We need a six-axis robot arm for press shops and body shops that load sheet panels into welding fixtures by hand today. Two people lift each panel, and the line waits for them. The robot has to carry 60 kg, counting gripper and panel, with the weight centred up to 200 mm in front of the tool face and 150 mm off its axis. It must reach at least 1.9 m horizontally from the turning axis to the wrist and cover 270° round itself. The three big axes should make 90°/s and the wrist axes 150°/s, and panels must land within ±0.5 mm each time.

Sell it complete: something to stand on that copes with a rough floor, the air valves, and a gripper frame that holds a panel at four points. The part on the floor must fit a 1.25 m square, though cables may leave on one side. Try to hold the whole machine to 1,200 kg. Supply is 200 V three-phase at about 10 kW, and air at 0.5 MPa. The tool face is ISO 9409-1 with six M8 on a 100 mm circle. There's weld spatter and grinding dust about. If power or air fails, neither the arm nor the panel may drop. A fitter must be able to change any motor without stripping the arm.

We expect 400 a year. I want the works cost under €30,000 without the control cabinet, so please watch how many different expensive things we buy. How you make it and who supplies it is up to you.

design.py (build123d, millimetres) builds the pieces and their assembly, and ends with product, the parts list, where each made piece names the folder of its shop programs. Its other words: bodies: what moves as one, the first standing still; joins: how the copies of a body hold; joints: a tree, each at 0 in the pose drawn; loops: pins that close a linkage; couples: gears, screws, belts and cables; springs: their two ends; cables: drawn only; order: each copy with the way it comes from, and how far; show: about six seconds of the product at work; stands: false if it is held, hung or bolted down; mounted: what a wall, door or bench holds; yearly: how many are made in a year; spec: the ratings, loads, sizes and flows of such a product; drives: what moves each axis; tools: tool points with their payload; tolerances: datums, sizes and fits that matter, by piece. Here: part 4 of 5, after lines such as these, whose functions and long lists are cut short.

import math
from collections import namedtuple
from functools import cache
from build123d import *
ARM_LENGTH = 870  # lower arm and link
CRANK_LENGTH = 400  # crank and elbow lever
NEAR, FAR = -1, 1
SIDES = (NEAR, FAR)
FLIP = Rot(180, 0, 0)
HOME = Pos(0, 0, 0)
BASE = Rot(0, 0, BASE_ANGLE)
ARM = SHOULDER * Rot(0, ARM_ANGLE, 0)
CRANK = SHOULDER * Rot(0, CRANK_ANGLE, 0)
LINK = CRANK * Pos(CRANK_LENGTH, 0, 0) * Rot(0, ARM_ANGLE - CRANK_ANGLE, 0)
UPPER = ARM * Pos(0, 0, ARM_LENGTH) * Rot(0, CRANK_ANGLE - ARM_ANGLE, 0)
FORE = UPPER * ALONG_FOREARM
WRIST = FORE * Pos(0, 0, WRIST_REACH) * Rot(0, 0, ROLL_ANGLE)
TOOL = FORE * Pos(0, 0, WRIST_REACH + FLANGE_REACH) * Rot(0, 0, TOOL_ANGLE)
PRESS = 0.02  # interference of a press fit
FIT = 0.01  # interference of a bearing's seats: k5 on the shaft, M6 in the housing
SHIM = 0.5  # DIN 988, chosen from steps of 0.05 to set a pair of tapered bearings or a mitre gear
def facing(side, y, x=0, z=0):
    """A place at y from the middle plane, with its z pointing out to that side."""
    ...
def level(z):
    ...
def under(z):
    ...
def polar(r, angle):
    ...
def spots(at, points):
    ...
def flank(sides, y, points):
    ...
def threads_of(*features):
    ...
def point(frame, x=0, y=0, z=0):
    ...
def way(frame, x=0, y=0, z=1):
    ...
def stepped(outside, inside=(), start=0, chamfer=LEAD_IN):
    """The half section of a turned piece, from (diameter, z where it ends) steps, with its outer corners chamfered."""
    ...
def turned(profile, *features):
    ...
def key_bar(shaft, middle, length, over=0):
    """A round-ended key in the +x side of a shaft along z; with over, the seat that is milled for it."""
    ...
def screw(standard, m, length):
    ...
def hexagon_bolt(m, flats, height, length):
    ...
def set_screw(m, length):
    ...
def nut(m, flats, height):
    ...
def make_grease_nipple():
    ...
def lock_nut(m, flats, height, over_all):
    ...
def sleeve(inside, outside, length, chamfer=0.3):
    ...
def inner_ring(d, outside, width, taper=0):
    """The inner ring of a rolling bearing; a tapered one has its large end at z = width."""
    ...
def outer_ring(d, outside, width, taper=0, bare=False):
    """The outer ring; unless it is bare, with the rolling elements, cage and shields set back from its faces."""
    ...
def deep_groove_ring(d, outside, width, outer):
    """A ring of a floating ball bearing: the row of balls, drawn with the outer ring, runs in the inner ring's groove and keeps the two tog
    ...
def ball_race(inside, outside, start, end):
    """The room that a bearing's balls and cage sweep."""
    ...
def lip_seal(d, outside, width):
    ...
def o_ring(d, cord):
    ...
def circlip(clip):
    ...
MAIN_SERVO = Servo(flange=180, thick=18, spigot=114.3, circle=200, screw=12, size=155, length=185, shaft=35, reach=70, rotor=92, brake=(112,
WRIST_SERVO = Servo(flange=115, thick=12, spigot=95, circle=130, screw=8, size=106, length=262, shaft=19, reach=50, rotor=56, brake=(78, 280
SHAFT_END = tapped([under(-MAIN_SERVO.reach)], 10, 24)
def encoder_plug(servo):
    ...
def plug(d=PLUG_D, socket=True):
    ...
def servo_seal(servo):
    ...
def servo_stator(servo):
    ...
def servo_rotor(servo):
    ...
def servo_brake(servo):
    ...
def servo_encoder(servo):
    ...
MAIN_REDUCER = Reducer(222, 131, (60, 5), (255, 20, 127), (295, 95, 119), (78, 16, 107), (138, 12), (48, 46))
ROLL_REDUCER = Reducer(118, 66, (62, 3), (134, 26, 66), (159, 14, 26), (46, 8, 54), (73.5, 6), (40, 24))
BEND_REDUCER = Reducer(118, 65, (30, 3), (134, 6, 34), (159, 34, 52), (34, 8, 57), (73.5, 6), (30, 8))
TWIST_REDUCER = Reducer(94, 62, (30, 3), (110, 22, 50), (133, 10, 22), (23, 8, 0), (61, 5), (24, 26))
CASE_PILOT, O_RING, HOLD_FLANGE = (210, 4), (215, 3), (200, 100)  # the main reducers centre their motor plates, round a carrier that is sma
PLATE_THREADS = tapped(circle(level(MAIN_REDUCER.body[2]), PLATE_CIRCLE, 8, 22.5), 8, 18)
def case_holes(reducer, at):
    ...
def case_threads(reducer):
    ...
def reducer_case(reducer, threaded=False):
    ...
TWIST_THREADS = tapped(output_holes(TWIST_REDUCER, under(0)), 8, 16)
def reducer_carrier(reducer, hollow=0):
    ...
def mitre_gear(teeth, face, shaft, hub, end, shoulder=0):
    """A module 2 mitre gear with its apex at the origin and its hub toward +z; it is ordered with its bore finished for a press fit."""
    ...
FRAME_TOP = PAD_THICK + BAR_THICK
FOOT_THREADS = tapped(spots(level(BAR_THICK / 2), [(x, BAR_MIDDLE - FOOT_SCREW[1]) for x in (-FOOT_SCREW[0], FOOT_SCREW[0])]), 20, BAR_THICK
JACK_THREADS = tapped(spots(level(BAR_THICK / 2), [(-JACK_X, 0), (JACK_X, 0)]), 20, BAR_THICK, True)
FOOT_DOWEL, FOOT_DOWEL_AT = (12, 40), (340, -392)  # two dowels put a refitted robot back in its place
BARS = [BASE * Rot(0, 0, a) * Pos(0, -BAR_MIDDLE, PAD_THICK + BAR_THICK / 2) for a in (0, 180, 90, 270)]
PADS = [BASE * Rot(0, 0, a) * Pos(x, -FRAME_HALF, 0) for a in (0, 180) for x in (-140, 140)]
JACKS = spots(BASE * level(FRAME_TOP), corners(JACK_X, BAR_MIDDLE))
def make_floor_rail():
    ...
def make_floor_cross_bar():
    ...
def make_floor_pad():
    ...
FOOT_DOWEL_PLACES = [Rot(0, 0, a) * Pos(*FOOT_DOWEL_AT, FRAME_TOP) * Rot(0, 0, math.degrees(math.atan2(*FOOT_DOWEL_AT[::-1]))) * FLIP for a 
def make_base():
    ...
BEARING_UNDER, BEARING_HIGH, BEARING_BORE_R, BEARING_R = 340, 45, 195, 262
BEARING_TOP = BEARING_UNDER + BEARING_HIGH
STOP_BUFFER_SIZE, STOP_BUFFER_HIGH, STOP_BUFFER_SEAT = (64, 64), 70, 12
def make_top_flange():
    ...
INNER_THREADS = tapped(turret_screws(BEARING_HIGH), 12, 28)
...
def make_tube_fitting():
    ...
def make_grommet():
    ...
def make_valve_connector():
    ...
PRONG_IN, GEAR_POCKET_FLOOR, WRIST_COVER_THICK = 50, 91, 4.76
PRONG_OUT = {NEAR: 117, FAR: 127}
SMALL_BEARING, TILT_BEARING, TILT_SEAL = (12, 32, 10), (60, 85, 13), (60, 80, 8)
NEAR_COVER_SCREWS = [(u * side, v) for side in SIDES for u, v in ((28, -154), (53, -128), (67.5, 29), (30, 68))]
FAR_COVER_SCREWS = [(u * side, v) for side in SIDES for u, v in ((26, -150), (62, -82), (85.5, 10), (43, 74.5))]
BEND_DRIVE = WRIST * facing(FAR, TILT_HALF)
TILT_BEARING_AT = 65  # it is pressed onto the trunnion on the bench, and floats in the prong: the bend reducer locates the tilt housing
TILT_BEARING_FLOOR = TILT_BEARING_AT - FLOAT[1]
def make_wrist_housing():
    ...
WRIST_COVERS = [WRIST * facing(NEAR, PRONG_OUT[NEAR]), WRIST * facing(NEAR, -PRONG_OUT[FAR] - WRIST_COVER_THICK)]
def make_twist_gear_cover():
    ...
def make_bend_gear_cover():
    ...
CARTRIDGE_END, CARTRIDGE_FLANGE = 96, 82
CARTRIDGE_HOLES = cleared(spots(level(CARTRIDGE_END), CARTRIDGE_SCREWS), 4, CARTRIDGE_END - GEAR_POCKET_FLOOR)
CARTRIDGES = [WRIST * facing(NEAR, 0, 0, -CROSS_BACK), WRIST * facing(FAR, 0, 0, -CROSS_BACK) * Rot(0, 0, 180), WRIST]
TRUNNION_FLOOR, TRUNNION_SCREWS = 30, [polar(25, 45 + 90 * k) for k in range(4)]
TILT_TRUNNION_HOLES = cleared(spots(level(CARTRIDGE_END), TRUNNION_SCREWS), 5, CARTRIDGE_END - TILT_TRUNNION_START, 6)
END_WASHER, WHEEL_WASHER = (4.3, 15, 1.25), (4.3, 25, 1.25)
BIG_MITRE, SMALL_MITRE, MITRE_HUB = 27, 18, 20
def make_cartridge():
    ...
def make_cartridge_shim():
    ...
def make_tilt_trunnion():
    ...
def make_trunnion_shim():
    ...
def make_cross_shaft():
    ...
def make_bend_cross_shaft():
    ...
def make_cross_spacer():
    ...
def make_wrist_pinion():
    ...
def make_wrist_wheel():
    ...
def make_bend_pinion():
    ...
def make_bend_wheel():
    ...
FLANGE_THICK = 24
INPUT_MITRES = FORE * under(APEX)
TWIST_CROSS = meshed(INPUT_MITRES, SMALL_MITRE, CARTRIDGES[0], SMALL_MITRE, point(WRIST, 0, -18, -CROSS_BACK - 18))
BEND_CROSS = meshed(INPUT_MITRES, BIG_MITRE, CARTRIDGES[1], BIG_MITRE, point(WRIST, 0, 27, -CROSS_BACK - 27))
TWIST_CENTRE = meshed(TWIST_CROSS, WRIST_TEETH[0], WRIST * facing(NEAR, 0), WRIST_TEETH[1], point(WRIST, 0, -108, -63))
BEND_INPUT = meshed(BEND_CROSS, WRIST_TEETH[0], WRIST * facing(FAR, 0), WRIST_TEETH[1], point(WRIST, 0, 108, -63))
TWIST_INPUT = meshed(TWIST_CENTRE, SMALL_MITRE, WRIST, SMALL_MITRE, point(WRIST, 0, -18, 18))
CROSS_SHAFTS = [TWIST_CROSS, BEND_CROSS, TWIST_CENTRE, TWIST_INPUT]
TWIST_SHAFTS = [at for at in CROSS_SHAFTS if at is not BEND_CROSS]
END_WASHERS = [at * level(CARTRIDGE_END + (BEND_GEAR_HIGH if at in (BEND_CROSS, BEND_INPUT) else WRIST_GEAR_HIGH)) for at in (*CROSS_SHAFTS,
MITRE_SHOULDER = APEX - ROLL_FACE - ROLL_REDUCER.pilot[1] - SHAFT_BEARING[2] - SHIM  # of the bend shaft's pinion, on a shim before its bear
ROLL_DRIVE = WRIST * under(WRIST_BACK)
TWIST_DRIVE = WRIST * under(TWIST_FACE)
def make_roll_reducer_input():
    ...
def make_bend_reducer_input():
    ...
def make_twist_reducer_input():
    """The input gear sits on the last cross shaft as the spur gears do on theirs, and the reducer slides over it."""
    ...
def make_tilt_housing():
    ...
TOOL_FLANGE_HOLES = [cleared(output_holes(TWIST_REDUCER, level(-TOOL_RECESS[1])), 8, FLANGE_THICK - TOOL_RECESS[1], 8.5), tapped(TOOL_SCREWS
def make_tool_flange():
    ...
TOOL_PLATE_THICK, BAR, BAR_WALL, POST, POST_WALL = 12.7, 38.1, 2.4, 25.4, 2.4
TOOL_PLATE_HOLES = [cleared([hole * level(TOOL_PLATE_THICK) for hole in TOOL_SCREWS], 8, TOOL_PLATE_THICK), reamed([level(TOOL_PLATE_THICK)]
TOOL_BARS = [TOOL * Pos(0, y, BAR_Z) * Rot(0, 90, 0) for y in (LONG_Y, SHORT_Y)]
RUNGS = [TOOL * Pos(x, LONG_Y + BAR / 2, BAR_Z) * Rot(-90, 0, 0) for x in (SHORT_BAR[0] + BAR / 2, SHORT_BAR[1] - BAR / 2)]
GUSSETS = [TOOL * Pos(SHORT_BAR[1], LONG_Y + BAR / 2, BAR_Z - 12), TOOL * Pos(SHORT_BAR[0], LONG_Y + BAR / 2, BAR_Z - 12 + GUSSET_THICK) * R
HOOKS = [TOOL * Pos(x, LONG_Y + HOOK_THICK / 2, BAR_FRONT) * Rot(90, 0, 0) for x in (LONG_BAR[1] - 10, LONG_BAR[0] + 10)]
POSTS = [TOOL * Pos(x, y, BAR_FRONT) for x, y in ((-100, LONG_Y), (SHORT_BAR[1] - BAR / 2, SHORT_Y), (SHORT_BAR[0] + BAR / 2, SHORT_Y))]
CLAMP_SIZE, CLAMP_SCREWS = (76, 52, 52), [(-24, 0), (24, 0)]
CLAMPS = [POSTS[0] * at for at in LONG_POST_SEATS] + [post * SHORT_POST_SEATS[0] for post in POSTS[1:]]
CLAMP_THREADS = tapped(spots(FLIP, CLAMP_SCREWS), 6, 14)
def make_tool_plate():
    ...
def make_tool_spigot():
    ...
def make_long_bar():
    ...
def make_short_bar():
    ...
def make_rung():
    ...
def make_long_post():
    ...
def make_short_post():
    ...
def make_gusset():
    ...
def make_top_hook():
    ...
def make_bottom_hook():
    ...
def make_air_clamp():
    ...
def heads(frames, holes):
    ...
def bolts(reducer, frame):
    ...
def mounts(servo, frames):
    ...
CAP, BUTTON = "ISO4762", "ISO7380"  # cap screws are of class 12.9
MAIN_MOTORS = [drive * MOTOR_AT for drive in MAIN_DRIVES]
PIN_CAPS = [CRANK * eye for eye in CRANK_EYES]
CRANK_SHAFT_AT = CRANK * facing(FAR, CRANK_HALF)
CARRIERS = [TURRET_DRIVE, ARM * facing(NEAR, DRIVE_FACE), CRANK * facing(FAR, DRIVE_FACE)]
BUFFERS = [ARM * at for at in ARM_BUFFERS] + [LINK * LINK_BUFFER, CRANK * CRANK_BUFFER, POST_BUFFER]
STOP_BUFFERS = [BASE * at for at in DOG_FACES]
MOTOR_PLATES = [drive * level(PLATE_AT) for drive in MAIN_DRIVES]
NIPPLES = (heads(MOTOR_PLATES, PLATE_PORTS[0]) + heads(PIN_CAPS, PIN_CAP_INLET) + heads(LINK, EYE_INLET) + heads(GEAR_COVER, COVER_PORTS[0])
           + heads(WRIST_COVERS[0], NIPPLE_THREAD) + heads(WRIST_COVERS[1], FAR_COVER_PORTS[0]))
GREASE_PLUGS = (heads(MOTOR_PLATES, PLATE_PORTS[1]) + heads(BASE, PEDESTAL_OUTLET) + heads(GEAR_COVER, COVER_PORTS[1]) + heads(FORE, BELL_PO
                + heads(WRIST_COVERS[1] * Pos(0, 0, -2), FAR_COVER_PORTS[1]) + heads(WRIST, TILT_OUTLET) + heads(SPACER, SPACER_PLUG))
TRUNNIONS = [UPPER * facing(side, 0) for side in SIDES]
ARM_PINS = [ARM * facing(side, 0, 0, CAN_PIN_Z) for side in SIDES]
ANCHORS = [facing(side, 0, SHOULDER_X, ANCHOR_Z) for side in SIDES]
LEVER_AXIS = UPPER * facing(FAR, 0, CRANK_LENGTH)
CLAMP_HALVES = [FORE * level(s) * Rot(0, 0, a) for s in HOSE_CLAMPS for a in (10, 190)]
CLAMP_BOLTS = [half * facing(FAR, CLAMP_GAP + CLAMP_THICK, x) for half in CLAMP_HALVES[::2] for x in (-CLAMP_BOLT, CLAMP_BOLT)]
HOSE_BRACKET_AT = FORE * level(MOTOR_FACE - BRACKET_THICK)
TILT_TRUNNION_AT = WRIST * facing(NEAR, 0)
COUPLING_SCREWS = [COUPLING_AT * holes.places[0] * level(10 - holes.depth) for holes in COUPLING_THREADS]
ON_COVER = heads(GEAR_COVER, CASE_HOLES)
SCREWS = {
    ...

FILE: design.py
    "Hood screw": (BUTTON, 4, 8, heads(BOX_HALVES, HOOD_HOLES)),
    "Board screw": (CAP, 3, 14, spots(BOARD * level(BOARD_THICK), BOARD_HOLES)),
    "Battery screw": (CAP, 3, 6, spots(BATTERY * level(2), BATTERY_SCREWS)),
    "Earth screw": (CAP, 5, 8, [at * level(LUG_SHEET) for at in EARTHS]),
    "Output bolt": (CAP, 16, 130, [bolt for carrier in CARRIERS for bolt in bolts(MAIN_REDUCER, carrier)]),
    "Inner ring screw": (CAP, 12, 55, heads(HOME, FLOOR_HOLES)[:16]),
    "Turret reducer screw": (CAP, 12, 90, heads(HOME, FLOOR_HOLES)[16:]),
    "Shoulder reducer screw": (CAP, 12, 45, [hole for drive in CHEEK_DRIVES for hole in case_holes(MAIN_REDUCER, drive * level(MAIN_REDUCER.flange[2]))]),
    "Motor plate screw": (CAP, 8, 35, heads(MOTOR_PLATES, PLATE_HOLES[0])),
    "Main motor screw": (CAP, 12, 30, mounts(MAIN_SERVO, MAIN_MOTORS)),
    "Input gear screw, thread lock": (CAP, 10, 30, [drive * under(INPUT_END - 12) for drive in MAIN_DRIVES]),
    "Plug block screw": (CAP, 5, 16, heads(JUNCTIONS, JUNCTION_HOLES)),
    "Turret cover screw": (BUTTON, 5, 10, flank(SIDES, COVER_FACE + COVER_THICK, COVER_SCREWS)),
    "Elbow cover screw": (BUTTON, 6, 12, [ARM * at for at in flank(SIDES, FORK_FACE + ELBOW_COVER_THICK, ELBOW_COVER_SCREWS)]),
    "Buffer screw": (CAP, 10, 25, [at * level(BUFFER_SEAT) for at in BUFFERS]),
    "Balancer pin screw, thread lock": (CAP, 12, 60, [pin * level(CAN_PIN_HEAD + 6) for pin in ARM_PINS]),
    "Anchor screw": (CAP, 10, 65, [pin * level(LUG_OUT - 6) for pin in ANCHORS]),
    "Balancer screw, thread lock": (BUTTON, 8, 16, heads(CANS, CAN_HOLES[0])),
    "Plunger screw, thread lock": (CAP, 16, 40, [rod * level(ROD_START + ROD_LENGTH + PLUNGER_THICK) for rod in RODS]),
    "Crank shaft screw": (CAP, 16, 70, heads(CRANK_SHAFT_AT, CRANK_SHAFT_HOLES[0])),
    "Counterweight screw": (CAP, 16, 60, heads(CRANK, TAIL_HOLES)),
    "Pin cap screw": (CAP, 6, 12, heads(PIN_CAPS, PIN_CAP_HOLES)),
    "Trunnion screw": (CAP, 10, 120, heads(TRUNNIONS, TRUNNION_HOLES)),
    "Lever pin screw, thread lock": (CAP, 10, 25, [LEVER_AXIS * level(LEVER_HALF - 10)]),
    "Forearm screw": (CAP, 10, 35, heads(FORE, FOREARM_FLANGE_HOLES)),
    "Retainer screw, thread lock": (CAP, 5, 16, heads(RETAINER_AT, RETAINER_HOLES)),
    "Gear cover screw": (CAP, 8, 35, ON_COVER[:3] + ON_COVER[5:] + [at * level(BRACKET_THICK) for at in ON_COVER[3:5]]),
    "Wrist motor screw": (CAP, 8, 25, mounts(WRIST_SERVO, WRIST_MOTORS[:2])),
    "Spacer screw": (CAP, 8, 100, mounts(WRIST_SERVO, WRIST_MOTORS[2:])),
    "Roll reducer screw": (CAP, 6, 25, case_holes(ROLL_REDUCER, ROLL_DRIVE * under(ROLL_REDUCER.flange[1]))),
    "Saddle screw, thread lock": (BUTTON, 6, 12, [UPPER * at for at in flank([NEAR], SADDLE_FACE + VALVE_PLATE_THICK, SADDLE_POINTS)]),
    "Valve box screw": (BUTTON, 4, 6, spots(VALVE_BOX * level(VALVE_BOX_THICK), TRAY_SCREWS)),
    "Manifold screw": (CAP, 4, 25, spots(VALVE_BOX * level(VALVE_BOX_THICK + 18), MANIFOLD_SCREWS)),
    "Supply valve screw": (CAP, 5, 25, heads(MAIN_VALVE, MAIN_VALVE_HOLES)),
    "Hose clamp screw": (CAP, 8, 25, CLAMP_BOLTS),
    "Roll output bolt": (CAP, 8, 70, bolts(ROLL_REDUCER, ROLL_DRIVE)),
    "Bend output bolt": (CAP, 8, 70, bolts(BEND_REDUCER, BEND_DRIVE)),
    "Bend reducer screw": (CAP, 6, 30, case_holes(BEND_REDUCER, BEND_DRIVE * level(BEND_REDUCER.flange[2]))),
    "Cartridge screw": (CAP, 4, 12, heads(CARTRIDGES, CARTRIDGE_HOLES)),
    "Gear end screw, thread lock": (BUTTON, 4, 10, [at * level(END_WASHER[2]) for at in END_WASHERS]),
    "Wrist cover screw": (BUTTON, 4, 12, [WRIST * at for side, points in zip(SIDES, (NEAR_COVER_SCREWS, FAR_COVER_SCREWS)) for at in flank([side], PRONG_OUT[side] + WRIST_COVER_THICK, points)]),
    "Tilt trunnion screw": (CAP, 5, 70, heads(TILT_TRUNNION_AT, TILT_TRUNNION_HOLES)),
    "Twist reducer screw": (CAP, 5, 25, case_holes(TWIST_REDUCER, TWIST_DRIVE * under(TWIST_REDUCER.flange[1]))),
    "Tool flange screw": (CAP, 8, 20, heads(TOOL, TOOL_FLANGE_HOLES[0])),
    "Tool screw": (CAP, 8, 25, heads(TOOL, TOOL_PLATE_HOLES[0])),
    "Air clamp screw": (CAP, 6, 12, [at for clamp in CLAMPS for at in spots(clamp * under(-POST_WALL), CLAMP_SCREWS)]),
}
LID_HEADS = [VALVE_BOX * at * level(VALVE_BOX_THICK) for at in LID_SCREWS]


def screws(name):
    return [at * screw(*SCREWS[name][:3]) for at in SCREWS[name][3]]


def placed(piece, places):
    return [at * piece for at in places]


def dowel(d, length):
    return turned(stepped([(d, length)], chamfer=0.1 * d))


def make_lid_screw():
    return turned([(0, -9.5), (0.8, -9.5), (1.75, -7.5), (1.75, 0), (3.5, 0), (3.5, 1.4), (2.4, 2.6), (0, 2.6)])


# Bearings: the places of their small or inner faces
SUPPORT_AT = ARM * facing(FAR, SUPPORT_FACE - SUPPORT_BEARING[2])
ELBOW_BEARINGS = [ARM * facing(side, ELBOW_BEARING_AT, 0, ARM_LENGTH) for side in SIDES]
LINK_BEARINGS = [CRANK * facing(side, CRANK_PIN_END, CRANK_LENGTH) * FLIP for side in SIDES] + [UPPER * facing(side, LEVER_BEARING_OUT - LINK_BEARING[2], CRANK_LENGTH) for side in SIDES]
LINK_SEALS = [CRANK * facing(side, EAR_IN + LINK_SEAL[2], CRANK_LENGTH) * FLIP for side in SIDES] + [UPPER * facing(side, EYE_HALF - LINK_SEAL[2], CRANK_LENGTH) for side in SIDES]  # their lips let old grease out
SHAFT_BEARING_AT = FORE * level(ROLL_FACE + ROLL_REDUCER.pilot[1])
SMALL_BEARINGS = [at * level(z) for at in (*CARTRIDGES[:2], TILT_TRUNNION_AT, CARTRIDGES[2]) for z in (MITRE_BACK, CARTRIDGE_END - SMALL_BEARING[2])]
NEEDLE_BEARINGS = [FORE * level(BEND_SHAFT.start), FORE * level(BEND_SHAFT.end - NEEDLE_BEARING[2])]

if __name__ == "__main__":
    assembly = Compound(children=[
        *placed(make_floor_pad(), PADS),  # Floor pad
        *placed(make_floor_rail(), BARS[:2]),  # Floor rail
        *placed(make_floor_cross_bar(), BARS[2:]),  # Floor cross bar
        *placed(nut(20, 30, 18), JACKS),  # Levelling nut
        *placed(hexagon_bolt(20, 30, 12.5, 80), [jack * level(80 - FRAME_TOP) for jack in JACKS]),  # Levelling screw
        BASE * make_base(),  # Base-1
        *placed(dowel(*FOOT_DOWEL), [BASE * at * level(-FOOT_DOWEL[1] / 2) for at in FOOT_DOWEL_PLACES]),  # Foot dowel
        BASE * make_top_flange(),  # Top flange-1
        *placed(buffer(STOP_BUFFER_SIZE, STOP_BUFFER_HIGH, 12, STOP_BUFFER_SEAT), STOP_BUFFERS),  # Stop buffer
        BASE * level(BEARING_UNDER) * make_turret_bearing_outer(),  # Turret bearing outer-1
        level(BEARING_UNDER) * make_turret_bearing_inner(),  # Turret bearing inner-1
        PORT * make_connector_plate(),  # Connector plate-1
        *placed(make_hood_cleat(), CLEATS),  # Hood cleat
        *placed(make_connector_box_half(), BOX_HALVES),  # Connector box half
        BOX_END * make_connector_box_end(),  # Connector box end-1
        BOX_END * GLAND_AT * make_conduit_gland(),  # Conduit gland-1
        BOX_END * GLAND_AT * under(-BOX_THICK) * nut(GLAND_THREAD, 60, 5),  # Gland nut-1
        PORT * POWER.at * connector(POWER),  # Power connector-1
        PORT * SIGNAL.at * connector(SIGNAL),  # Signal connector-1
        BOARD * make_battery_board(),  # Battery board-1
        *placed(sleeve(3.2, 6, BOARD_LIFT), spots(BOARD * level(-BOARD_LIFT), BOARD_HOLES)),  # Board spacer
        BATTERY * make_battery_pack(),  # Battery pack-1
        *placed(make_earth_lug(), EARTHS),  # Earth lug
        *placed(sleeve(*EARTH_WASHER, 0), EARTH_POINTS),  # Earth washer
        HOME * make_turret(),  # Turret-1
        *placed(make_turret_cover(), TURRET_COVERS),  # Turret cover
        JUNCTIONS[0] * plug_block(POWER_BLOCK),  # Plug block-1
        JUNCTIONS[1] * plug_block(SIGNAL_BLOCK),  # Signal block-1
        *placed(make_overrun_switch(), [at * level(SWITCH_TIP) for at in SWITCHES]),  # Overrun switch
        *placed(nut(12, 17, 4), [at * face for face in (level(DISC_TOP), under(BEARING_TOP)) for at in SWITCHES]),  # Switch nut
        *placed(make_guide_tube(), [at * level(DISC_TOP - GUIDE_LENGTH) for at in GUIDES]),  # Guide tube
        level(SPACER_RING_AT) * make_spacer_ring(),  # Spacer ring-1
        AXIS1_CASE * reducer_case(MAIN_REDUCER, True),  # Turret reducer case-1
        CARRIERS[0] * reducer_carrier(MAIN_REDUCER, 12),  # Turret reducer carrier-1
        AXIS1_CASE * make_input_gear(),  # Turret reducer input gear-1
        *placed(reducer_case(MAIN_REDUCER), CHEEK_DRIVES),  # Shoulder reducer case
        *placed(reducer_carrier(MAIN_REDUCER), CARRIERS[1:]),  # Shoulder reducer carrier
        *placed(make_input_gear(), CHEEK_DRIVES),  # Shoulder reducer input gear
        *placed(o_ring(*O_RING), [drive * level(PLATE_AT - 1.2) for drive in MAIN_DRIVES]),  # Reducer O-ring
        *placed(make_motor_plate(), MOTOR_PLATES),  # Motor plate
        *placed(o_ring(*MOTOR_O_RING), [at * level(-MOTOR_GROOVE[1] / 2) for at in MAIN_MOTORS]),  # Motor O-ring
        *placed(servo_stator(MAIN_SERVO), MAIN_MOTORS),  # Main motor stator
        *placed(servo_rotor(MAIN_SERVO), MAIN_MOTORS),  # Main motor rotor
        *placed(servo_brake(MAIN_SERVO), MAIN_MOTORS),  # Main motor brake
        *placed(servo_encoder(MAIN_SERVO), MAIN_MOTORS),  # Main motor encoder
        *placed(plug(socket=False), [at * encoder_plug(MAIN_SERVO) for at in MAIN_MOTORS]),  # Main motor plug
        *placed(servo_seal(MAIN_SERVO), MAIN_MOTORS),  # Main motor seal

        ARM * make_lower_arm(),  # Lower arm-1
        *placed(make_elbow_cover(), ELBOW_COVERS),  # Elbow cover
        *placed(buffer(BUFFER_SIZE, BUFFER_HIGH, 10, BUFFER_SEAT), BUFFERS),  # Buffer
        SUPPORT_AT * deep_groove_ring(*SUPPORT_BEARING, outer=True),  # Support bearing outer-1
        SUPPORT_AT * deep_groove_ring(*SUPPORT_BEARING, outer=False),  # Support bearing inner-1
        CRANK * make_crank(),  # Crank-1
        CRANK_SHAFT_AT * make_crank_shaft(),  # Crank shaft-1
        *placed(dowel(CRANK_DOWEL[0] + FIT, CRANK_DOWEL[1]), [CRANK * at * level(-CRANK_DOWEL[1] / 2) for at in CRANK_DOWEL_HOLES.places]),  # Crank dowel
        CRANK * make_counterweight(),  # Counterweight-1
        *placed(make_pin_cap(), PIN_CAPS),  # Pin cap
        *placed(sleeve(LINK_SHOULDER, LINK_BEARING[1] - 0.1, SHIM, 0), [CRANK * facing(side, CRANK_PIN_END, CRANK_LENGTH) for side in SIDES]),  # Crank pin shim
        LINK * make_link(),  # Link-1
        LINK * facing(FAR, 0) * make_crank_pin(),  # Crank pin-1
        *placed(outer_ring(*LINK_BEARING, 1), LINK_BEARINGS),  # Link bearing outer
        *placed(inner_ring(*LINK_BEARING, 1), LINK_BEARINGS),  # Link bearing inner
        *placed(lip_seal(*LINK_SEAL), LINK_SEALS),  # Link seal
        LEVER_AXIS * make_lever_pin(),  # Lever pin-1
        LEVER_AXIS * make_lever_sleeve(),  # Lever sleeve-1
        LEVER_AXIS * level(LEVER_HALF - 20) * sleeve(12, 18, SHIM, 0),  # Lever pin shim-1
        *placed(make_balancer_tube(), CANS),  # Balancer tube
        *placed(make_balancer_lid(), [can * level(CAN_TOP) for can in CANS]),  # Balancer lid
        *placed(make_balancer_lug(), [can * facing(NEAR, -LUG_THICK / 2) for can in CANS]),  # Balancer lug
        *placed(make_balancer_bottom(), CANS),  # Balancer bottom
        *placed(sleeve(BUSH[0], BUSH[1] + 2 * PRESS, BUSH[2]), [can * facing(NEAR, -BUSH[2] / 2) for can in CANS] + [can * level(CAN_END - 4) for can in CANS] + [rod * facing(NEAR, -BUSH[2] / 2) for rod in RODS]),  # Balancer bush
        *placed(make_balancer_spring(), [can * level(CAN_FLOOR) for can in CANS]),  # Balancer spring
        *placed(make_inner_spring(), [can * level(CAN_FLOOR) for can in CANS]),  # Inner spring
        *placed(make_balancer_rod(), RODS),  # Balancer rod
        *placed(make_rod_end(), RODS),  # Rod end
        *placed(make_plunger(), [rod * level(ROD_START + ROD_LENGTH) for rod in RODS]),  # Plunger
        *placed(make_balancer_pin(), ARM_PINS),  # Balancer pin
        *placed(make_anchor_pin(), ANCHORS),  # Anchor pin
        *placed(sleeve(*ANCHOR_WASHER, 0), [pin * under(ANCHOR_END) for pin in ANCHORS]),  # Anchor washer
        *placed(lock_nut(10, 16, 8.4, 11.4), [pin * under(ANCHOR_END - ANCHOR_WASHER[2]) for pin in ANCHORS]),  # Anchor nut
        UPPER * make_elbow_housing(),  # Elbow housing-1
        *placed(make_elbow_trunnion(), TRUNNIONS),  # Elbow trunnion
        *placed(sleeve(ELBOW_BEARING[0] + 0.1, 75, SHIM, 0), [at * level(TRUNNION_HEAD - SHIM) for at in TRUNNIONS]),  # Elbow shim
        *placed(outer_ring(*ELBOW_BEARING, 2), ELBOW_BEARINGS),  # Elbow bearing outer
        *placed(inner_ring(*ELBOW_BEARING, 2), ELBOW_BEARINGS),  # Elbow bearing inner
        *placed(lip_seal(*ELBOW_SEAL), [at * level(-ELBOW_SEAL[2]) for at in ELBOW_BEARINGS]),  # Elbow seal
        GEAR_COVER * make_gear_cover(),  # Gear cover-1
        *placed(dowel(*CASE_DOWEL), spots(FORE * level(GEAR_FACE - CASE_DOWEL[1] / 2), CASE_DOWELS)),  # Cover dowel
        SPACER * make_motor_spacer(),  # Motor spacer-1
        HOSE_BRACKET_AT * make_hose_bracket(),  # Hose bracket-1
        *placed(servo_stator(WRIST_SERVO), WRIST_MOTORS),  # Wrist motor stator
        *placed(servo_rotor(WRIST_SERVO), WRIST_ROTORS),  # Wrist motor rotor
        *placed(ball_race(WRIST_SERVO.shaft + 0.1, 44, 3, 17), WRIST_MOTORS),  # Wrist motor balls
        *placed(servo_brake(WRIST_SERVO), WRIST_MOTORS),  # Wrist motor brake
        *placed(servo_encoder(WRIST_SERVO), WRIST_MOTORS),  # Wrist motor encoder
        *placed(plug(socket=False), [at * encoder_plug(WRIST_SERVO) for at in WRIST_MOTORS]),  # Wrist motor plug
        *placed(servo_seal(WRIST_SERVO), WRIST_MOTORS),  # Wrist motor seal
        *placed(o_ring(*WRIST_O_RING), [at * level(-WRIST_GROOVE[1] / 2) for at in WRIST_MOTORS]),  # Wrist motor O-ring
        *placed(make_motor_pinion(), PINIONS),  # Motor pinion
        *placed(set_screw(6, 10), [at * PINION_THREAD.places[0] * level(-0.5) for at in PINIONS]),  # Pinion set screw, thread lock
        ROLL_GEAR_AT * make_roll_gear(),  # Roll gear-1
        BEND_GEAR_AT * make_bend_gear(),  # Bend gear-1
        COUPLING_AT * make_coupling(),  # Coupling-1
        *placed(set_screw(6, 10), COUPLING_SCREWS),  # Coupling set screw, thread lock
        *placed(sleeve(*THRUST_WASHER, 0), [FORE * under(BEND_START), FORE * level(BEND_SHAFT.end)]),  # Thrust washer
        FORE * make_roll_shaft(),  # Roll shaft-1
        FORE * make_bend_shaft(),  # Bend shaft-1
        FORE * make_twist_shaft(),  # Twist shaft-1
        *placed(key_bar(38, 0, 28), [FORE * level(z) for z, _ in ROLL_SHAFT.keys]),  # Roll shaft key
        *placed(key_bar(25, 0, 20), [FORE * level(z) for z, _ in BEND_SHAFT.keys]),  # Bend shaft key
        *placed(key_bar(12, 0, 14), [FORE * level(z) for z, _ in TWIST_SHAFT.keys] + [at * level(z) for shafts, (z, _) in zip((CROSS_SHAFTS, TWIST_SHAFTS), CROSS_SHAFT.keys) for at in shafts]),  # Small key
        BEND_CROSS * key_bar(12, *BEND_CROSS_SHAFT.keys[1]),  # Bend pinion key-1
        FORE * level(ROLL_BEARING_AT) * outer_ring(*ROLL_BEARING),  # Roll shaft bearing outer-1
        FORE * level(ROLL_BEARING_AT) * inner_ring(*ROLL_BEARING),  # Roll shaft bearing inner-1
        RETAINER_AT * make_bearing_retainer(),  # Bearing retainer-1
        FORE * level(ROLL_BEARING_AT + ROLL_BEARING[2]) * circlip(ROLL_CLIP),  # Roll gear circlip-1
        FORE * under(HUB_SEAL_END) * lip_seal(*HUB_SEAL),  # Hub seal-1
        ROLL_GEAR_AT * under(BORE_SEAL[2] + 0.5) * lip_seal(*BORE_SEAL),  # Bore seal-1
        FORE * level(BEND_BEARING_AT) * outer_ring(*BEND_BEARING),  # Bend gear bearing outer-1
        FORE * level(BEND_BEARING_AT) * inner_ring(*BEND_BEARING),  # Bend gear bearing inner-1
        FORE * under(BEND_BEARING_AT) * circlip(BEND_CLIP),  # Bend gear circlip-1
        SHAFT_BEARING_AT * outer_ring(*SHAFT_BEARING),  # Bend shaft bearing outer-1
        SHAFT_BEARING_AT * inner_ring(*SHAFT_BEARING),  # Bend shaft bearing inner-1
        INPUT_MITRES * level(MITRE_SHOULDER) * sleeve(SHAFT_BEARING[0] + 0.1, 45, SHIM, 0),  # Bend mitre shim-1
        INPUT_MITRES * level(MITRE_BACK) * sleeve(TWIST_SHAFT.d + 0.1, 18, SHIM, 0),  # Twist mitre shim-1
        *placed(sleeve(NEEDLE_BEARING[0], NEEDLE_BEARING[1] + PRESS, NEEDLE_BEARING[2]), NEEDLE_BEARINGS),  # Needle bearing
        FORE * level(STEADY_AT) * make_steady_bush(),  # Steady bush-1
        FORE * level(STEADY_AT) * make_outer_steady_bush(),  # Outer steady bush-1
        FORE * make_forearm_tube(),  # Forearm tube-1
        FORE * make_forearm_flange(),  # Forearm flange-1
        FORE * make_forearm_bell(),  # Forearm bell-1
        FORE * level(BELL_WEB - ROLL_SEAL[2]) * lip_seal(*ROLL_SEAL),  # Roll seal-1
        *placed(make_saddle(), [FORE * level(s - SADDLE_THICK / 2) for s in SADDLES]),  # Saddle
        *placed(make_hose_clamp(), CLAMP_HALVES),  # Hose clamp
        *placed(lock_nut(8, 13, 6.8, 9.2), [at * under(-2 * (CLAMP_GAP + CLAMP_THICK)) for at in CLAMP_BOLTS]),  # Hose clamp nut
        VALVE_PLATE_AT * make_valve_plate(),  # Valve plate-1
        VALVE_BOX * make_valve_box(),  # Valve box-1
        VALVE_BOX * LID_FLIP * make_valve_box_lid(),  # Valve box lid-1
        *placed(make_lid_screw(), LID_HEADS),  # Lid screw
        VALVE_BOX * level(VALVE_BOX_THICK) * make_valve_manifold(),  # Valve manifold-1
        MAIN_VALVE * make_supply_valve(),  # Supply valve-1
        *placed(lock_nut(5, 8, 4.7, 6.2), [MAIN_VALVE * at * under(-14 - VALVE_PLATE_THICK) for at in MAIN_VALVE_HOLES.places]),  # Supply valve nut
        *placed(make_tube_fitting(), [VALVE_BOX * at for at in FITTINGS]),  # Tube fitting
        *placed(nut(14, 17, 4), [VALVE_BOX * at * under(-VALVE_BOX_THICK) for at in FITTINGS]),  # Fitting nut
        VALVE_BOX * VALVE_INLET * make_grommet(),  # Grommet-1
        VALVE_BOX * VALVE_SOCKET * make_valve_connector(),  # Valve connector-1
        VALVE_BOX * VALVE_SOCKET * under(-VALVE_BOX_THICK) * nut(24, 30, 5),  # Connector nut-1
        ROLL_DRIVE * reducer_case(ROLL_REDUCER),  # Roll reducer case-1
        ROLL_DRIVE * reducer_carrier(ROLL_REDUCER, 40),  # Roll reducer carrier-1
        FORE * under(ROLL_FACE) * make_roll_reducer_input(),  # Roll reducer input-1
        FORE * level(ROLL_FACE - INPUT_SEAL_AT - INPUT_SEAL[2]) * lip_seal(*INPUT_SEAL),  # Input seal-1
        WRIST * make_wrist_housing(),  # Wrist housing-1
        WRIST_COVERS[0] * make_twist_gear_cover(),  # Twist gear cover-1
        WRIST_COVERS[1] * make_bend_gear_cover(),  # Bend gear cover-1
        *placed(make_grease_nipple(), NIPPLES),  # Grease nipple
        *placed(set_screw(10, 8), GREASE_PLUGS),  # Grease plug
        *placed(make_cartridge(), CARTRIDGES),  # Cartridge
        *placed(make_cartridge_shim(), [at * level(GEAR_POCKET_FLOOR) for at in CARTRIDGES]),  # Cartridge shim
        *placed(make_cross_shaft(), TWIST_SHAFTS),  # Cross shaft
        BEND_CROSS * make_bend_cross_shaft(),  # Bend cross shaft-1
        *placed(make_cross_spacer(), CROSS_SHAFTS),  # Cross spacer
        *placed(outer_ring(*SMALL_BEARING, bare=True), SMALL_BEARINGS),  # Cross bearing outer
        *placed(ball_race(17.7, 26.3, 0.6, SMALL_BEARING[2] - 0.6), SMALL_BEARINGS),  # Cross bearing balls
        *placed(inner_ring(*SMALL_BEARING), SMALL_BEARINGS),  # Cross bearing inner
        INPUT_MITRES * mitre_gear(BIG_MITRE, 8, 25, SHAFT_BEARING[0], 66, MITRE_SHOULDER),  # Bend mitre pinion-1
        BEND_CROSS * mitre_gear(BIG_MITRE, 8, 12, 22, MITRE_BACK),  # Bend mitre wheel-1
        *placed(mitre_gear(SMALL_MITRE, 7, 12, MITRE_HUB, MITRE_BACK), [INPUT_MITRES, TWIST_CROSS, TWIST_CENTRE, TWIST_INPUT]),  # Twist mitre gear
        TWIST_CROSS * level(CARTRIDGE_END) * make_wrist_pinion(),  # Wrist pinion-1
        TWIST_CENTRE * level(CARTRIDGE_END) * make_wrist_wheel(),  # Wrist wheel-1
        BEND_CROSS * level(CARTRIDGE_END) * make_bend_pinion(),  # Bend pinion-1
        BEND_INPUT * level(CARTRIDGE_END) * make_bend_wheel(),  # Bend wheel-1
        *placed(sleeve(*END_WASHER, 0), END_WASHERS[:-1]),  # Gear end washer
        END_WASHERS[-1] * sleeve(*WHEEL_WASHER, 0),  # Wheel end washer-1
        BEND_DRIVE * reducer_case(BEND_REDUCER),  # Bend reducer case-1
        BEND_DRIVE * reducer_carrier(BEND_REDUCER),  # Bend reducer carrier-1
        BEND_INPUT * make_bend_reducer_input(),  # Bend reducer input-1
        WRIST * make_tilt_housing(),  # Tilt housing-1
        TILT_TRUNNION_AT * make_tilt_trunnion(),  # Tilt trunnion-1
        TILT_TRUNNION_AT * level(TILT_BEARING_AT) * deep_groove_ring(*TILT_BEARING, outer=True),  # Tilt bearing outer-1
        TILT_TRUNNION_AT * level(TILT_BEARING_AT) * deep_groove_ring(*TILT_BEARING, outer=False),  # Tilt bearing inner-1
        TILT_TRUNNION_AT * level(TILT_BEARING_FLOOR - TILT_SEAL[2] - 1) * lip_seal(*TILT_SEAL),  # Tilt seal-1
        TILT_TRUNNION_AT * level(TRUNNION_FLOOR) * make_trunnion_shim(),  # Trunnion shim-1
        TWIST_DRIVE * reducer_case(TWIST_REDUCER),  # Twist reducer case-1
        TOOL * under(-FLANGE_THICK) * reducer_carrier(TWIST_REDUCER),  # Twist reducer carrier-1
        TWIST_INPUT * make_twist_reducer_input(),  # Twist reducer input-1
        TOOL * make_tool_flange(),  # Tool flange-1
        TOOL * Pos(*polar(50, 90), -9) * dowel(8, 20),  # Tool dowel-1
        TOOL * make_tool_plate(),  # Tool plate-1
        TOOL * make_tool_spigot(),  # Tool spigot-1
        TOOL_BARS[0] * make_long_bar(),  # Long bar-1
        TOOL_BARS[1] * make_short_bar(),  # Short bar-1
        *placed(make_rung(), RUNGS),  # Rung
        *placed(make_gusset(), GUSSETS),  # Gusset
        HOOKS[0] * make_top_hook(),  # Top hook-1
        HOOKS[1] * make_bottom_hook(),  # Bottom hook-1
        POSTS[0] * make_long_post(),  # Long post-1
        *placed(make_short_post(), POSTS[1:]),  # Short post
        *placed(make_air_clamp(), CLAMPS),  # Air clamp
        *screws("Foot screw"),  # Foot screw
        *screws("Top flange screw"),  # Top flange screw
        *screws("Outer ring screw"),  # Outer ring screw
        *screws("Stop buffer screw"),  # Stop buffer screw
        *screws("Connector plate screw"),  # Connector plate screw
        *screws("Connector screw"),  # Connector screw
        *screws("Hood screw"),  # Hood screw
        *screws("Board screw"),  # Board screw
        *screws("Battery screw"),  # Battery screw
        *screws("Earth screw"),  # Earth screw
        *screws("Output bolt"),  # Output bolt
        *screws("Inner ring screw"),  # Inner ring screw
        *screws("Turret reducer screw"),  # Turret reducer screw
        *screws("Shoulder reducer screw"),  # Shoulder reducer screw
        *screws("Motor plate screw"),  # Motor plate screw
        *screws("Main motor screw"),  # Main motor screw
        *screws("Input gear screw, thread lock"),  # Input gear screw, thread lock
        *screws("Plug block screw"),  # Plug block screw
        *screws("Turret cover screw"),  # Turret cover screw
        *screws("Elbow cover screw"),  # Elbow cover screw
        *screws("Buffer screw"),  # Buffer screw
        *screws("Balancer pin screw, thread lock"),  # Balancer pin screw, thread lock
        *screws("Anchor screw"),  # Anchor screw
        *screws("Balancer screw, thread lock"),  # Balancer screw, thread lock
        *screws("Plunger screw, thread lock"),  # Plunger screw, thread lock
        *screws("Crank shaft screw"),  # Crank shaft screw
        *screws("Counterweight screw"),  # Counterweight screw
        *screws("Pin cap screw"),  # Pin cap screw
        *screws("Trunnion screw"),  # Trunnion screw
        *screws("Lever pin screw, thread lock"),  # Lever pin screw, thread lock
        *screws("Forearm screw"),  # Forearm screw
        *screws("Retainer screw, thread lock"),  # Retainer screw, thread lock
        *screws("Gear cover screw"),  # Gear cover screw
        *screws("Wrist motor screw"),  # Wrist motor screw
        *screws("Spacer screw"),  # Spacer screw
        *screws("Roll reducer screw"),  # Roll reducer screw
        *screws("Saddle screw, thread lock"),  # Saddle screw, thread lock
        *screws("Valve box screw"),  # Valve box screw
        *screws("Manifold screw"),  # Manifold screw
        *screws("Supply valve screw"),  # Supply valve screw
        *screws("Hose clamp screw"),  # Hose clamp screw
        *screws("Roll output bolt"),  # Roll output bolt
        *screws("Bend output bolt"),  # Bend output bolt
        *screws("Bend reducer screw"),  # Bend reducer screw
        *screws("Cartridge screw"),  # Cartridge screw
        *screws("Gear end screw, thread lock"),  # Gear end screw, thread lock
        *screws("Wrist cover screw"),  # Wrist cover screw
        *screws("Tilt trunnion screw"),  # Tilt trunnion screw
        *screws("Twist reducer screw"),  # Twist reducer screw
        *screws("Tool flange screw"),  # Tool flange screw
        *screws("Tool screw"),  # Tool screw
        *screws("Air clamp screw"),  # Air clamp screw
    ])


# ================================================================ The product
def copies(name, *numbers):
    """Names of copies: the given numbers, or all screws of that name."""
    return [f"{name}-{k}" for k in numbers or range(1, len(SCREWS[name][3]) + 1)]


def first(*names):
    return [f"{name}-1" for name in names]


def numbered(number, *names):
    return [f"{name}-{number}" for name in names]


def upto(name, last, start=1):
    return copies(name, *range(start, last + 1))


def all_of(*names):
    return [copy for name in names for copy in copies(name)]


def rings(name, number=1):
    return numbered(number, f"{name} outer", f"{name} inner")


def motor(kind, number):
    return numbered(number, f"{kind} motor stator", f"{kind} motor brake", f"{kind} motor encoder", f"{kind} motor plug", f"{kind} motor seal")


def put(names, frame=HOME, along=(0, 0, 1), travel=300):
    return {"put": [names] if isinstance(names, str) else names, "from": way(frame, *along), "travel": travel}


def group(name, steps, frame, along=(0, 0, 1), travel=300):
    return [{"group": name, "steps": [{"put": steps[0]}, *steps[1:]]}, put(f"@{name}", frame, along, travel)]


def driven(name, start=1, last=None, more=2, singly=False):
    """The steps that drive screws of one name, one step for each direction or for each screw."""
    _, _, length, places = SCREWS[name]
    ways = {}
    for k in range(start, (last or len(places)) + 1):
        ways.setdefault(k if singly else tuple(round(v, 4) + 0.0 for v in way(places[k - 1])), []).append(k)
    return [put(copies(name, *numbers), places[numbers[0] - 1], travel=length + more) for numbers in ways.values()]


def hinge(name, on, moves, frame, along=(0, 0, 1), **more):
    return {"name": name, "type": "hinge", "on": on, "moves": moves, "at": point(frame), "axis": way(frame, *along), **more}


def joined(how, *pairs):
    return [[a, b, how] for a, b in pairs]


BLUE, ORANGE, BLACK, RED, TOOL_ORANGE = "#5aa9cf paint", "#f09a28 paint", "#1c1c1e paint", "#e0606a paint", "#e8582a paint"
IRON, DUCTILE, CAST_ALUMINIUM, ALUMINIUM = "cast iron", "ductile iron", "aluminium A356", "aluminium 6061-T6"
MILD, SHEET, C45, ALLOY = "mild steel S235", "steel DC01", "steel C45", "alloy steel 42CrMo4"
MADE = {
    (MILD, "#3a2a24 paint"): ["Floor pad", "Floor rail", "Floor cross bar"],
    (IRON, BLUE): ["Base", "Top flange", "Counterweight"],
    (DUCTILE, BLUE): ["Turret", "Lower arm", "Crank", "Link"],
    (CAST_ALUMINIUM, BLUE): ["Elbow housing"],
    (CAST_ALUMINIUM, BLACK): ["Wrist housing", "Tilt housing"],
    (ALUMINIUM, BLUE): ["Gear cover", "Motor spacer"],
    (ALUMINIUM, BLACK): ["Twist gear cover", "Bend gear cover"],
    (SHEET, BLUE): ["Connector box half", "Connector box end", "Turret cover", "Elbow cover"],
    (MILD, BLUE): ["Connector plate", "Hood cleat", "Balancer tube", "Balancer lid", "Balancer lug", "Balancer bottom"],
    (MILD, ORANGE): ["Forearm tube", "Forearm flange", "Forearm bell", "Saddle"],
    (MILD, RED): ["Valve plate"],
    (SHEET, "#d0a0c8 paint"): ["Valve box", "Valve box lid"],
    (MILD, "zinc steel"): ["Hose bracket"],
    (MILD, TOOL_ORANGE): ["Tool plate", "Long bar", "Short bar", "Rung", "Gusset", "Top hook", "Bottom hook", "Long post", "Short post"],
    (MILD, "blackened steel"): ["Guide tube", "Plunger", "Spacer ring"],
    (C45, "blackened steel"): ["Motor plate", "Pin cap", "Lever sleeve", "Tool flange", "Tool spigot", "Cartridge", "Tilt trunnion"],
    (ALLOY, "blackened steel"): ["Lever pin", "Crank pin"],
    (SHEET, "steel"): ["Cartridge shim", "Trunnion shim", "Bearing retainer"],
    (C45, "zinc steel"): ["Balancer pin", "Anchor pin"],
    (C45, "steel"): ["Balancer rod", "Crank shaft", "Elbow trunnion", "Roll shaft", "Bend shaft", "Twist shaft", "Cross shaft", "Bend cross shaft", "Cross spacer"],
    (ALLOY, "steel"): ["Motor pinion", "Roll gear", "Bend gear", "Wrist pinion", "Wrist wheel", "Bend pinion", "Bend wheel"],
    ("sintered bronze", "bronze"): ["Steady bush", "Outer steady bush"],
    ("spring steel", "blackened steel"): ["Balancer spring", "Inner spring"],
    ("FR4", "green"): ["Battery board"],
}
MAIN_MOTOR = "AC servo motor 200 V 4.4 kW, 28 N m, 2200 rpm, with 24 V brake 35 N m, absolute encoder, thermal switch and shaft seal"  # its power is rated at 1500 rpm, and 2200 is its top speed
WRIST_MOTOR = "AC servo motor 200 V 1.5 kW, 4.8 N m, 3000 rpm, with 24 V brake 6 N m, absolute encoder, thermal switch and shaft seal"
TURRET_UNIT = "two-stage cycloidal reducer 3724 N m, ratio 121, tapped case, with main bearings and lip seal"
SHOULDER_UNIT = "two-stage cycloidal reducer 3724 N m, ratio 121, with main bearings and lip seal"
ROLL_RATIO, BEND_RATIO, TWIST_RATIO, MOTOR_RATIO = 59, 39, 47, GEAR_TEETH / PINION_TEETH
ROLL_UNIT, BEND_UNIT, TWIST_UNIT = (f"two-stage cycloidal reducer {torque} N m, ratio {ratio}, with {more}main bearings and lip seal"
                                    for torque, ratio, more in ((412, ROLL_RATIO, "hollow input, "), (412, BEND_RATIO, ""), (245, TWIST_RATIO, "")))


def bought(name, finish="steel", material="steel", **more):
    return {"bought": name, "finish": finish, "material": material, **more}


def male(d, pitch, start, end):
    return [{"male": True, "d": d, "pitch": pitch, "from": [0, 0, start], "to": [0, 0, end]}]


def female(d, pitch, height):
    return [{"male": False, "d": d, "pitch": pitch, "from": [0, 0, 0], "to": [0, 0, height]}]

BEARINGS = {  # ball bearings that are pressed at both rings have the greater clearance, C3
    "Support bearing": "ball bearing 61926-2RS 130x180x24", "Elbow bearing": "tapered roller bearing 32012 60x95x23", "Link bearing": "tapered roller bearing 32004 20x42x15",
    "Roll shaft bearing": "ball bearing 16011 C3 55x90x11", "Bend gear bearing": "ball bearing 16008 C3 40x68x9", "Bend shaft bearing": "ball bearing 6007-2RS C3 35x62x14",
    "Tilt bearing": "ball bearing 61912-2RS 60x85x13", "Cross bearing": "ball bearing 6201 C3 12x32x10",
}
SEALS = {"Elbow seal": ELBOW_SEAL, "Link seal": LINK_SEAL, "Hub seal": HUB_SEAL, "Bore seal": BORE_SEAL, "Roll seal": ROLL_SEAL, "Input seal": INPUT_SEAL, "Tilt seal": TILT_SEAL}
TURRET_BEARING = "sealed crossed-roller slewing bearing 390x524x45, with pilots on both rings"
PIECES = {
    **{name: {"folder": name.lower().replace(" ", "_"), "material": material, "finish": finish} for (material, finish), names in MADE.items() for name in names},
    **{name: {"bought": f"{standard} M{m}x{length}"} for name, (standard, m, length, _) in SCREWS.items()},
    **{f"{name} {ring}": bought(kind) for name, kind in BEARINGS.items() for ring in ("outer", "inner")},
    "Cross bearing balls": bought(BEARINGS["Cross bearing"]),
    "Turret bearing outer": bought(TURRET_BEARING, "#3a2624 paint"),
    "Turret bearing inner": bought(TURRET_BEARING, threads=threads_of(INNER_THREADS)),
    "Main motor stator": bought(MAIN_MOTOR, BLACK, grams=16500),
    "Main motor rotor": bought(MAIN_MOTOR, grams=6500, threads=threads_of(SHAFT_END)),
    "Main motor brake": bought(MAIN_MOTOR, BLACK, grams=2200),
    "Main motor encoder": bought(MAIN_MOTOR, BLACK, grams=400),
    "Main motor plug": bought(MAIN_MOTOR, "aluminium", "aluminium", grams=50),
    "Main motor seal": bought(MAIN_MOTOR, "black rubber", "rubber NBR", grams=15),
    "Wrist motor stator": bought(WRIST_MOTOR, BLACK, grams=7500),
    "Wrist motor rotor": bought(WRIST_MOTOR, grams=2600),
    "Wrist motor balls": bought(WRIST_MOTOR, grams=60),
    "Wrist motor brake": bought(WRIST_MOTOR, BLACK, grams=600),
    "Wrist motor encoder": bought(WRIST_MOTOR, BLACK, grams=250),
    "Wrist motor plug": bought(WRIST_MOTOR, "aluminium", "aluminium", grams=50),
    "Wrist motor seal": bought(WRIST_MOTOR, "black rubber", "rubber NBR", grams=5),
    "Turret reducer case": bought(TURRET_UNIT, "blackened steel", grams=13200, threads=threads_of(case_threads(MAIN_REDUCER), PLATE_THREADS)),
    "Turret reducer carrier": bought(TURRET_UNIT, grams=30000),
    "Turret reducer input gear": bought(TURRET_UNIT, grams=800),
    "Shoulder reducer case": bought(SHOULDER_UNIT, "blackened steel", grams=13200, threads=threads_of(PLATE_THREADS)),
    "Shoulder reducer carrier": bought(SHOULDER_UNIT, grams=30000),
    "Shoulder reducer input gear": bought(SHOULDER_UNIT, grams=800),
    **{f"{axis} reducer {part}": bought(unit, "blackened steel", grams=grams)
       for axis, unit, masses in (("Roll", ROLL_UNIT, (2000, 4200, 700)), ("Bend", BEND_UNIT, (1900, 4300, 300)), ("Twist", TWIST_UNIT, (1150, 2650, 100))) for part, grams in zip(("case", "carrier", "input"), masses)},
    "Twist reducer carrier": bought(TWIST_UNIT, "blackened steel", grams=2650, threads=threads_of(TWIST_THREADS)),
    "Bend reducer input": bought(BEND_UNIT, "blackened steel", grams=300, threads=threads_of(end_thread(BEND_CROSS_SHAFT))),
    "Coupling": bought("metal bellows coupling 40x59, 18 N m, keyed bores 12 and 19", "aluminium", "aluminium", grams=150, threads=threads_of(*COUPLING_THREADS)),
    "Thrust washer": bought("oil-impregnated thrust washer 12x24x1", "bronze", "bronze"),
    "Gear end washer": bought("wide washer 4.3x15x1.25"),
    "Wheel end washer": bought("wide washer 4.3x25x1.25"),
    "Roll gear circlip": bought("circlip DIN 471 55x2", "blackened steel", "spring steel", flexible=True),
    "Bend gear circlip": bought("circlip DIN 471 40x1.75", "blackened steel", "spring steel", flexible=True),
    "Bend mitre shim": bought("shim ring DIN 988 35x45x0.5"),
    "Twist mitre shim": bought("shim ring DIN 988 12x18x0.5"),
    "Bend pinion key": bought("parallel key DIN 6885 4x4x22"),
    "Bend mitre pinion": bought("hardened mitre gear, module 2, 27 teeth, bore 25, keyed"),
    "Bend mitre wheel": bought("hardened mitre gear, module 2, 27 teeth, bore 12, keyed"),
    "Twist mitre gear": bought("hardened mitre gear, module 2, 18 teeth, bore 12, keyed"),
    "Roll shaft key": bought("parallel key DIN 6885 8x5x28"),
    "Bend shaft key": bought("parallel key DIN 6885 6x4x20"),
    "Small key": bought("parallel key DIN 6885 4x4x14"),
    "Needle bearing": bought("drawn cup needle bearing HK1212"),
    "Balancer bush": bought("wrapped plain bush 25x28x25", "bronze", "bronze"),
    "Rod end": bought("plain rod end, bore 28, male M16, set with thread lock", threads=male(16, 2, ROD_START, ROD_START + 26)),
    **{name: bought("radial shaft seal {}x{}x{} NBR".format(*size), "black rubber", "rubber NBR") for name, size in SEALS.items()},
    "Wrist motor O-ring": {"bought": f"ORING {WRIST_O_RING[0]}x{WRIST_O_RING[1]}"},
    "Reducer O-ring": {"bought": f"ORING {O_RING[0]}x{O_RING[1]}"},
    "Motor O-ring": {"bought": f"ORING {MOTOR_O_RING[0]}x{MOTOR_O_RING[1]}"},
    "Buffer": bought("polyurethane block buffer 40x56x40, 95 Shore A, with steel seat", "#2a2426 rubber", "TPU"),
    "Stop buffer": bought("polyurethane block buffer 64x64x70, 90 Shore A, with steel seat", "#2a2426 rubber", "TPU"),
    "Tool dowel": {"bought": "ISO2338 8x20"},
    "Cover dowel": {"bought": "ISO2338 8x20"},
    "Foot dowel": {"bought": "ISO2338 12x40"},
    "Crank dowel": bought("hardened dowel pin ISO 8734 12 m6 x 40"),
    "Levelling screw": {"bought": "ISO4017 M20x80"},
    "Pinion set screw, thread lock": {"bought": "ISO4026 M6x10"},
    "Coupling set screw, thread lock": {"bought": "ISO4026 M6x10"},
    "Grommet": bought("rubber grommet, bore 8, for a hole of 11", "black rubber", "rubber NBR"),
    "Levelling nut": {"bought": "ISO4032 M20"},
    "Hose clamp nut": {"bought": "ISO7040 M8"},
    "Supply valve nut": {"bought": "ISO7040 M5"},
    "Anchor nut": {"bought": "ISO7040 M10"},
    "Anchor washer": bought("large washer ISO 7093 10.5x30x2.5", "zinc steel"),
    "Elbow shim": bought("shim ring DIN 988 60x75x0.5"),
    "Crank pin shim": bought("bearing shim ring 36x42x0.5"),
    "Lever pin shim": bought("shim ring DIN 988 12x18x0.5"),
    "Earth lug": bought("crimped ring terminal M5 for 10 mm2", "tin", "copper"),
    "Earth washer": bought("serrated lock washer DIN 6798 A5.3", "zinc steel"),
    "Lid screw": {"bought": "TAPPING 3.5x9.5"},
    "Board spacer": bought("nylon spacer 3.2x6x8", "white plastic", "PA6"),
    "Battery pack": bought("lithium primary battery pack 3.6 V 4.8 Ah, fused, with keyed plug", "black plastic", "ABS", grams=60),
    "Plug block": bought("plug block with a gland for the trunk and six keyed sockets with their plugs, three of 80 A and three of 25 A", "#8c8f92 plastic", "PA6-GF30", grams=1200),
    "Signal block": bought("plug block with a gland for the trunk and nine keyed signal sockets with their plugs", "#8c8f92 plastic", "PA6-GF30", grams=800),
    "Overrun switch": bought("inductive proximity switch M12x1, non-flush, range 4 mm, 24 V, normally closed", "nickel", "brass", grams=60, threads=male(12, 1, 2, SWITCH_LENGTH - 6)),
    "Switch nut": bought("lock nut M12x1", "nickel", "brass", threads=female(12, 1, 4)),
    "Power connector": bought("circular flange socket with plug, keyed, shielded, with earth, 9 x 80 A, 9 x 25 A and 12 brake contacts", "aluminium", "aluminium", grams=1100),
    "Signal connector": bought("circular flange socket with plug, keyed, shielded, 60 signal contacts", "aluminium", "aluminium", grams=340),
    "Conduit gland": bought("conduit gland M50x1.5", "nickel", "brass", threads=male(GLAND_THREAD, 1.5, 0, -12)),
    "Gland nut": bought("lock nut M50x1.5", "nickel", "brass", threads=female(GLAND_THREAD, 1.5, 5)),
    "Hose clamp": bought("pipe clamp half DIN 3567 for 127", "zinc steel"),
    "Valve manifold": bought("manifold with inlet check valve and four bistable 5/2 solenoid valves 24 V 2 W, 24 mm wide", "aluminium", "aluminium", grams=850),  # without power or air the clamps stay shut
    "Supply valve": bought("3/2 solenoid supply valve 24 V 4 W", "#b8b49a paint", "aluminium", grams=520),
    "Tube fitting": bought("bulkhead push-in fitting M14x1 for 6 mm tube", "nickel", "brass", threads=male(14, 1, 0, -10)),
    "Fitting nut": bought("lock nut M14x1", "nickel", "brass", threads=female(14, 1, 4)),
    "Valve connector": bought("circular bulkhead connector M24x1, keyed, with plug", "#6a5a50 paint", "aluminium", grams=90, threads=male(24, 1, 0, -14)),
    "Connector nut": bought("lock nut M24x1", "nickel", "brass", threads=female(24, 1, 5)),
    "Grease nipple": bought("grease nipple DIN 71412 M6", "zinc steel", threads=male(6, 1, 0, -4.5)),
    "Grease plug": bought("hexagon socket pipe plug DIN 906 M10x1", "zinc steel", threads=male(10, 1, 0, -8)),
    "Air clamp": bought("pneumatic pin clamp, bore 32, locking past centre", "#9aa4ac paint", "aluminium", grams=600, threads=threads_of(CLAMP_THREADS)),
}

PIECES["Floor rail"]["threads"] = threads_of(FOOT_THREADS, JACK_THREADS)

TOOL_FRAME = first("Tool plate", "Long bar", "Short bar", "Top hook", "Bottom hook", "Long post") + upto("Rung", 2) + upto("Gusset", 2) + upto("Short post", 2)
Cross = namedtuple("Cross", "holder shaft mitre gear key")  # what belongs to each of the four cross shafts
CROSSES = [
    Cross("Cartridge-1", "Cross shaft-1", "Twist mitre gear-2", "Wrist pinion-1", "Small key-7"),
    Cross("Cartridge-2", "Bend cross shaft-1", "Bend mitre wheel-1", "Bend pinion-1", "Bend pinion key-1"),
    Cross("Tilt trunnion-1", "Cross shaft-2", "Twist mitre gear-3", "Wrist wheel-1", "Small key-8"),
    Cross("Cartridge-3", "Cross shaft-3", "Twist mitre gear-4", "Twist reducer input-1", "Small key-9"),
]


def cross_body(k, balls=True):
    bearings = ["Cross bearing inner", "Cross bearing balls"] if balls else ["Cross bearing inner"]
    return [*CROSSES[k - 1][1:], f"Small key-{k + 2}", *numbered(k, "Cross spacer", "Gear end washer", "Gear end screw, thread lock"), *numbered(2 * k - 1, *bearings), *numbered(2 * k, *bearings)]


BODIES = {
    "base": ["Base-1"],
    "turret": first("Turret", "Turret bearing inner", "Turret reducer case", "Spacer ring", "Plug block", "Signal block") + upto("Guide tube", 2) + upto("Turret cover", 2) + numbered(7, "Buffer", "Buffer screw") + upto("Grease nipple", 3) + upto("Grease plug", 3)
    + upto("Shoulder reducer case", 2) + upto("Reducer O-ring", 3) + upto("Motor plate", 3) + upto("Motor O-ring", 3)
    + upto("Anchor pin", 2) + upto("Anchor washer", 2) + upto("Anchor nut", 2) + upto("Overrun switch", 2) + upto("Switch nut", 4) + [copy for k in (1, 2, 3) for copy in motor("Main", k)] + all_of("Inner ring screw", "Turret reducer screw", "Shoulder reducer screw", "Motor plate screw", "Main motor screw", "Turret cover screw", "Plug block screw", "Anchor screw"),
    "lower arm": first("Lower arm", "Shoulder reducer carrier", "Support bearing outer") + upto("Elbow cover", 2) + upto("Buffer", 4) + upto("Buffer screw", 4) + upto("Elbow bearing outer", 2) + upto("Elbow seal", 2) + upto("Balancer pin", 2)
    + upto("Output bolt", 16, 9) + all_of("Elbow cover screw", "Balancer pin screw, thread lock"),
    "crank": first("Crank", "Crank shaft", "Counterweight", "Support bearing inner") + ["Shoulder reducer carrier-2"] + upto("Pin cap", 2) + upto("Crank pin shim", 2) + upto("Link bearing outer", 2) + upto("Link seal", 2)
    + upto("Crank dowel", 2) + upto("Grease nipple", 5, 4) + numbered(6, "Buffer", "Buffer screw") + upto("Output bolt", 24, 17) + all_of("Crank shaft screw", "Counterweight screw", "Pin cap screw"),
    "link": first("Link", "Crank pin") + numbered(5, "Buffer", "Buffer screw") + upto("Link bearing inner", 2) + upto("Link bearing outer", 4, 3) + upto("Link seal", 4, 3) + ["Grease nipple-6"],
    "upper arm": first("Elbow housing", "Lever pin", "Lever sleeve", "Lever pin shim", "Gear cover", "Motor spacer", "Hose bracket", "Roll shaft bearing outer", "Bend gear bearing outer", "Bearing retainer", "Hub seal", "Forearm tube", "Forearm flange", "Forearm bell", "Valve plate", "Valve box", "Valve box lid",
                       "Valve manifold", "Supply valve", "Valve connector", "Connector nut", "Grommet", "Roll reducer case", "Roll seal") + upto("Cover dowel", 2) + upto("Grease nipple", 8, 7) + copies("Grease plug", 5, 6, 9) + upto("Wrist motor O-ring", 3)
    + upto("Elbow trunnion", 2) + upto("Elbow shim", 2) + upto("Elbow bearing inner", 2) + upto("Link bearing inner", 4, 3) + upto("Saddle", 2) + upto("Hose clamp", 4) + upto("Hose clamp nut", 4) + upto("Lid screw", 4) + upto("Supply valve nut", 2) + upto("Tube fitting", 9) + upto("Fitting nut", 9)
    + [copy for k in (1, 2, 3) for copy in motor("Wrist", k)]
    + all_of("Trunnion screw", "Lever pin screw, thread lock", "Forearm screw", "Retainer screw, thread lock", "Gear cover screw", "Wrist motor screw", "Spacer screw", "Roll reducer screw", "Saddle screw, thread lock", "Valve box screw", "Manifold screw", "Supply valve screw", "Hose clamp screw"),
    "wrist": first("Wrist housing", "Roll reducer carrier", "Twist gear cover", "Bend gear cover", "Bend reducer case", "Tilt bearing outer", "Tilt seal", "Bend shaft bearing outer") + ["Grease plug-7"] + upto("Grease nipple", 10, 9)
    + upto("Cartridge", 2) + upto("Cartridge shim", 2) + upto("Cartridge screw", 6) + upto("Cross bearing outer", 4) + all_of("Roll output bolt", "Bend reducer screw", "Wrist cover screw"),
    "tilt": first("Tilt housing", "Tilt trunnion", "Trunnion shim", "Bend reducer carrier", "Tilt bearing inner", "Twist reducer case") + ["Grease plug-8"] + numbered(3, "Cartridge", "Cartridge shim") + upto("Cartridge screw", 9, 7)
    + upto("Cross bearing outer", 8, 5) + all_of("Bend output bolt", "Tilt trunnion screw", "Twist reducer screw"),
    "flange": first("Tool flange", "Twist reducer carrier", "Tool dowel", "Tool spigot") + TOOL_FRAME + upto("Air clamp", 4) + all_of("Tool flange screw", "Tool screw", "Air clamp screw"),
    "rotor 1": first("Main motor rotor", "Turret reducer input gear", "Input gear screw, thread lock"),
    "rotor 2": numbered(2, "Main motor rotor", "Input gear screw, thread lock") + ["Shoulder reducer input gear-1"],
    "rotor 3": numbered(3, "Main motor rotor", "Input gear screw, thread lock") + ["Shoulder reducer input gear-2"],
    "rotor 4": first("Wrist motor rotor", "Wrist motor balls", "Motor pinion", "Pinion set screw, thread lock"),
    "motor 5 balls": ["Wrist motor balls-2"],
    "motor 6 balls": ["Wrist motor balls-3"],
    "cross balls": upto("Cross bearing balls", 2),
    "rotor 5": numbered(2, "Wrist motor rotor", "Motor pinion", "Pinion set screw, thread lock"),
    "roll shaft": first("Roll shaft", "Roll gear", "Roll shaft bearing inner", "Roll gear circlip", "Bore seal", "Roll reducer input", "Input seal", "Outer steady bush") + upto("Roll shaft key", 2),
    "bend shaft": first("Bend shaft", "Bend gear", "Bend gear bearing inner", "Bend gear circlip", "Bend mitre pinion", "Bend mitre shim", "Bend shaft bearing inner", "Steady bush") + upto("Bend shaft key", 2) + upto("Needle bearing", 2),
    "bend cross shaft": cross_body(2),
    "bend input": first("Bend reducer input", "Bend wheel", "Wheel end washer") + ["Gear end screw, thread lock-5"],
    "twist shaft": first("Twist shaft", "Coupling", "Twist mitre gear", "Twist mitre shim") + upto("Coupling set screw, thread lock", 2) + upto("Thrust washer", 2) + ["Wrist motor rotor-3"] + upto("Small key", 2),
    "twist cross shaft": cross_body(1, False),
    "twist centre shaft": cross_body(3),
    "twist input": cross_body(4),
    **{f"can {k}": numbered(k, "Balancer tube", "Balancer lid", "Balancer lug", "Balancer bottom", "Balancer spring", "Inner spring") + copies("Balancer bush", k, k + 2) + upto("Balancer screw, thread lock", 6 * k, 6 * k - 5) for k in (1, 2)},
    **{f"rod {k}": numbered(k, "Balancer rod", "Rod end", "Plunger", "Plunger screw, thread lock") + [f"Balancer bush-{k + 4}"] for k in (1, 2)},
}
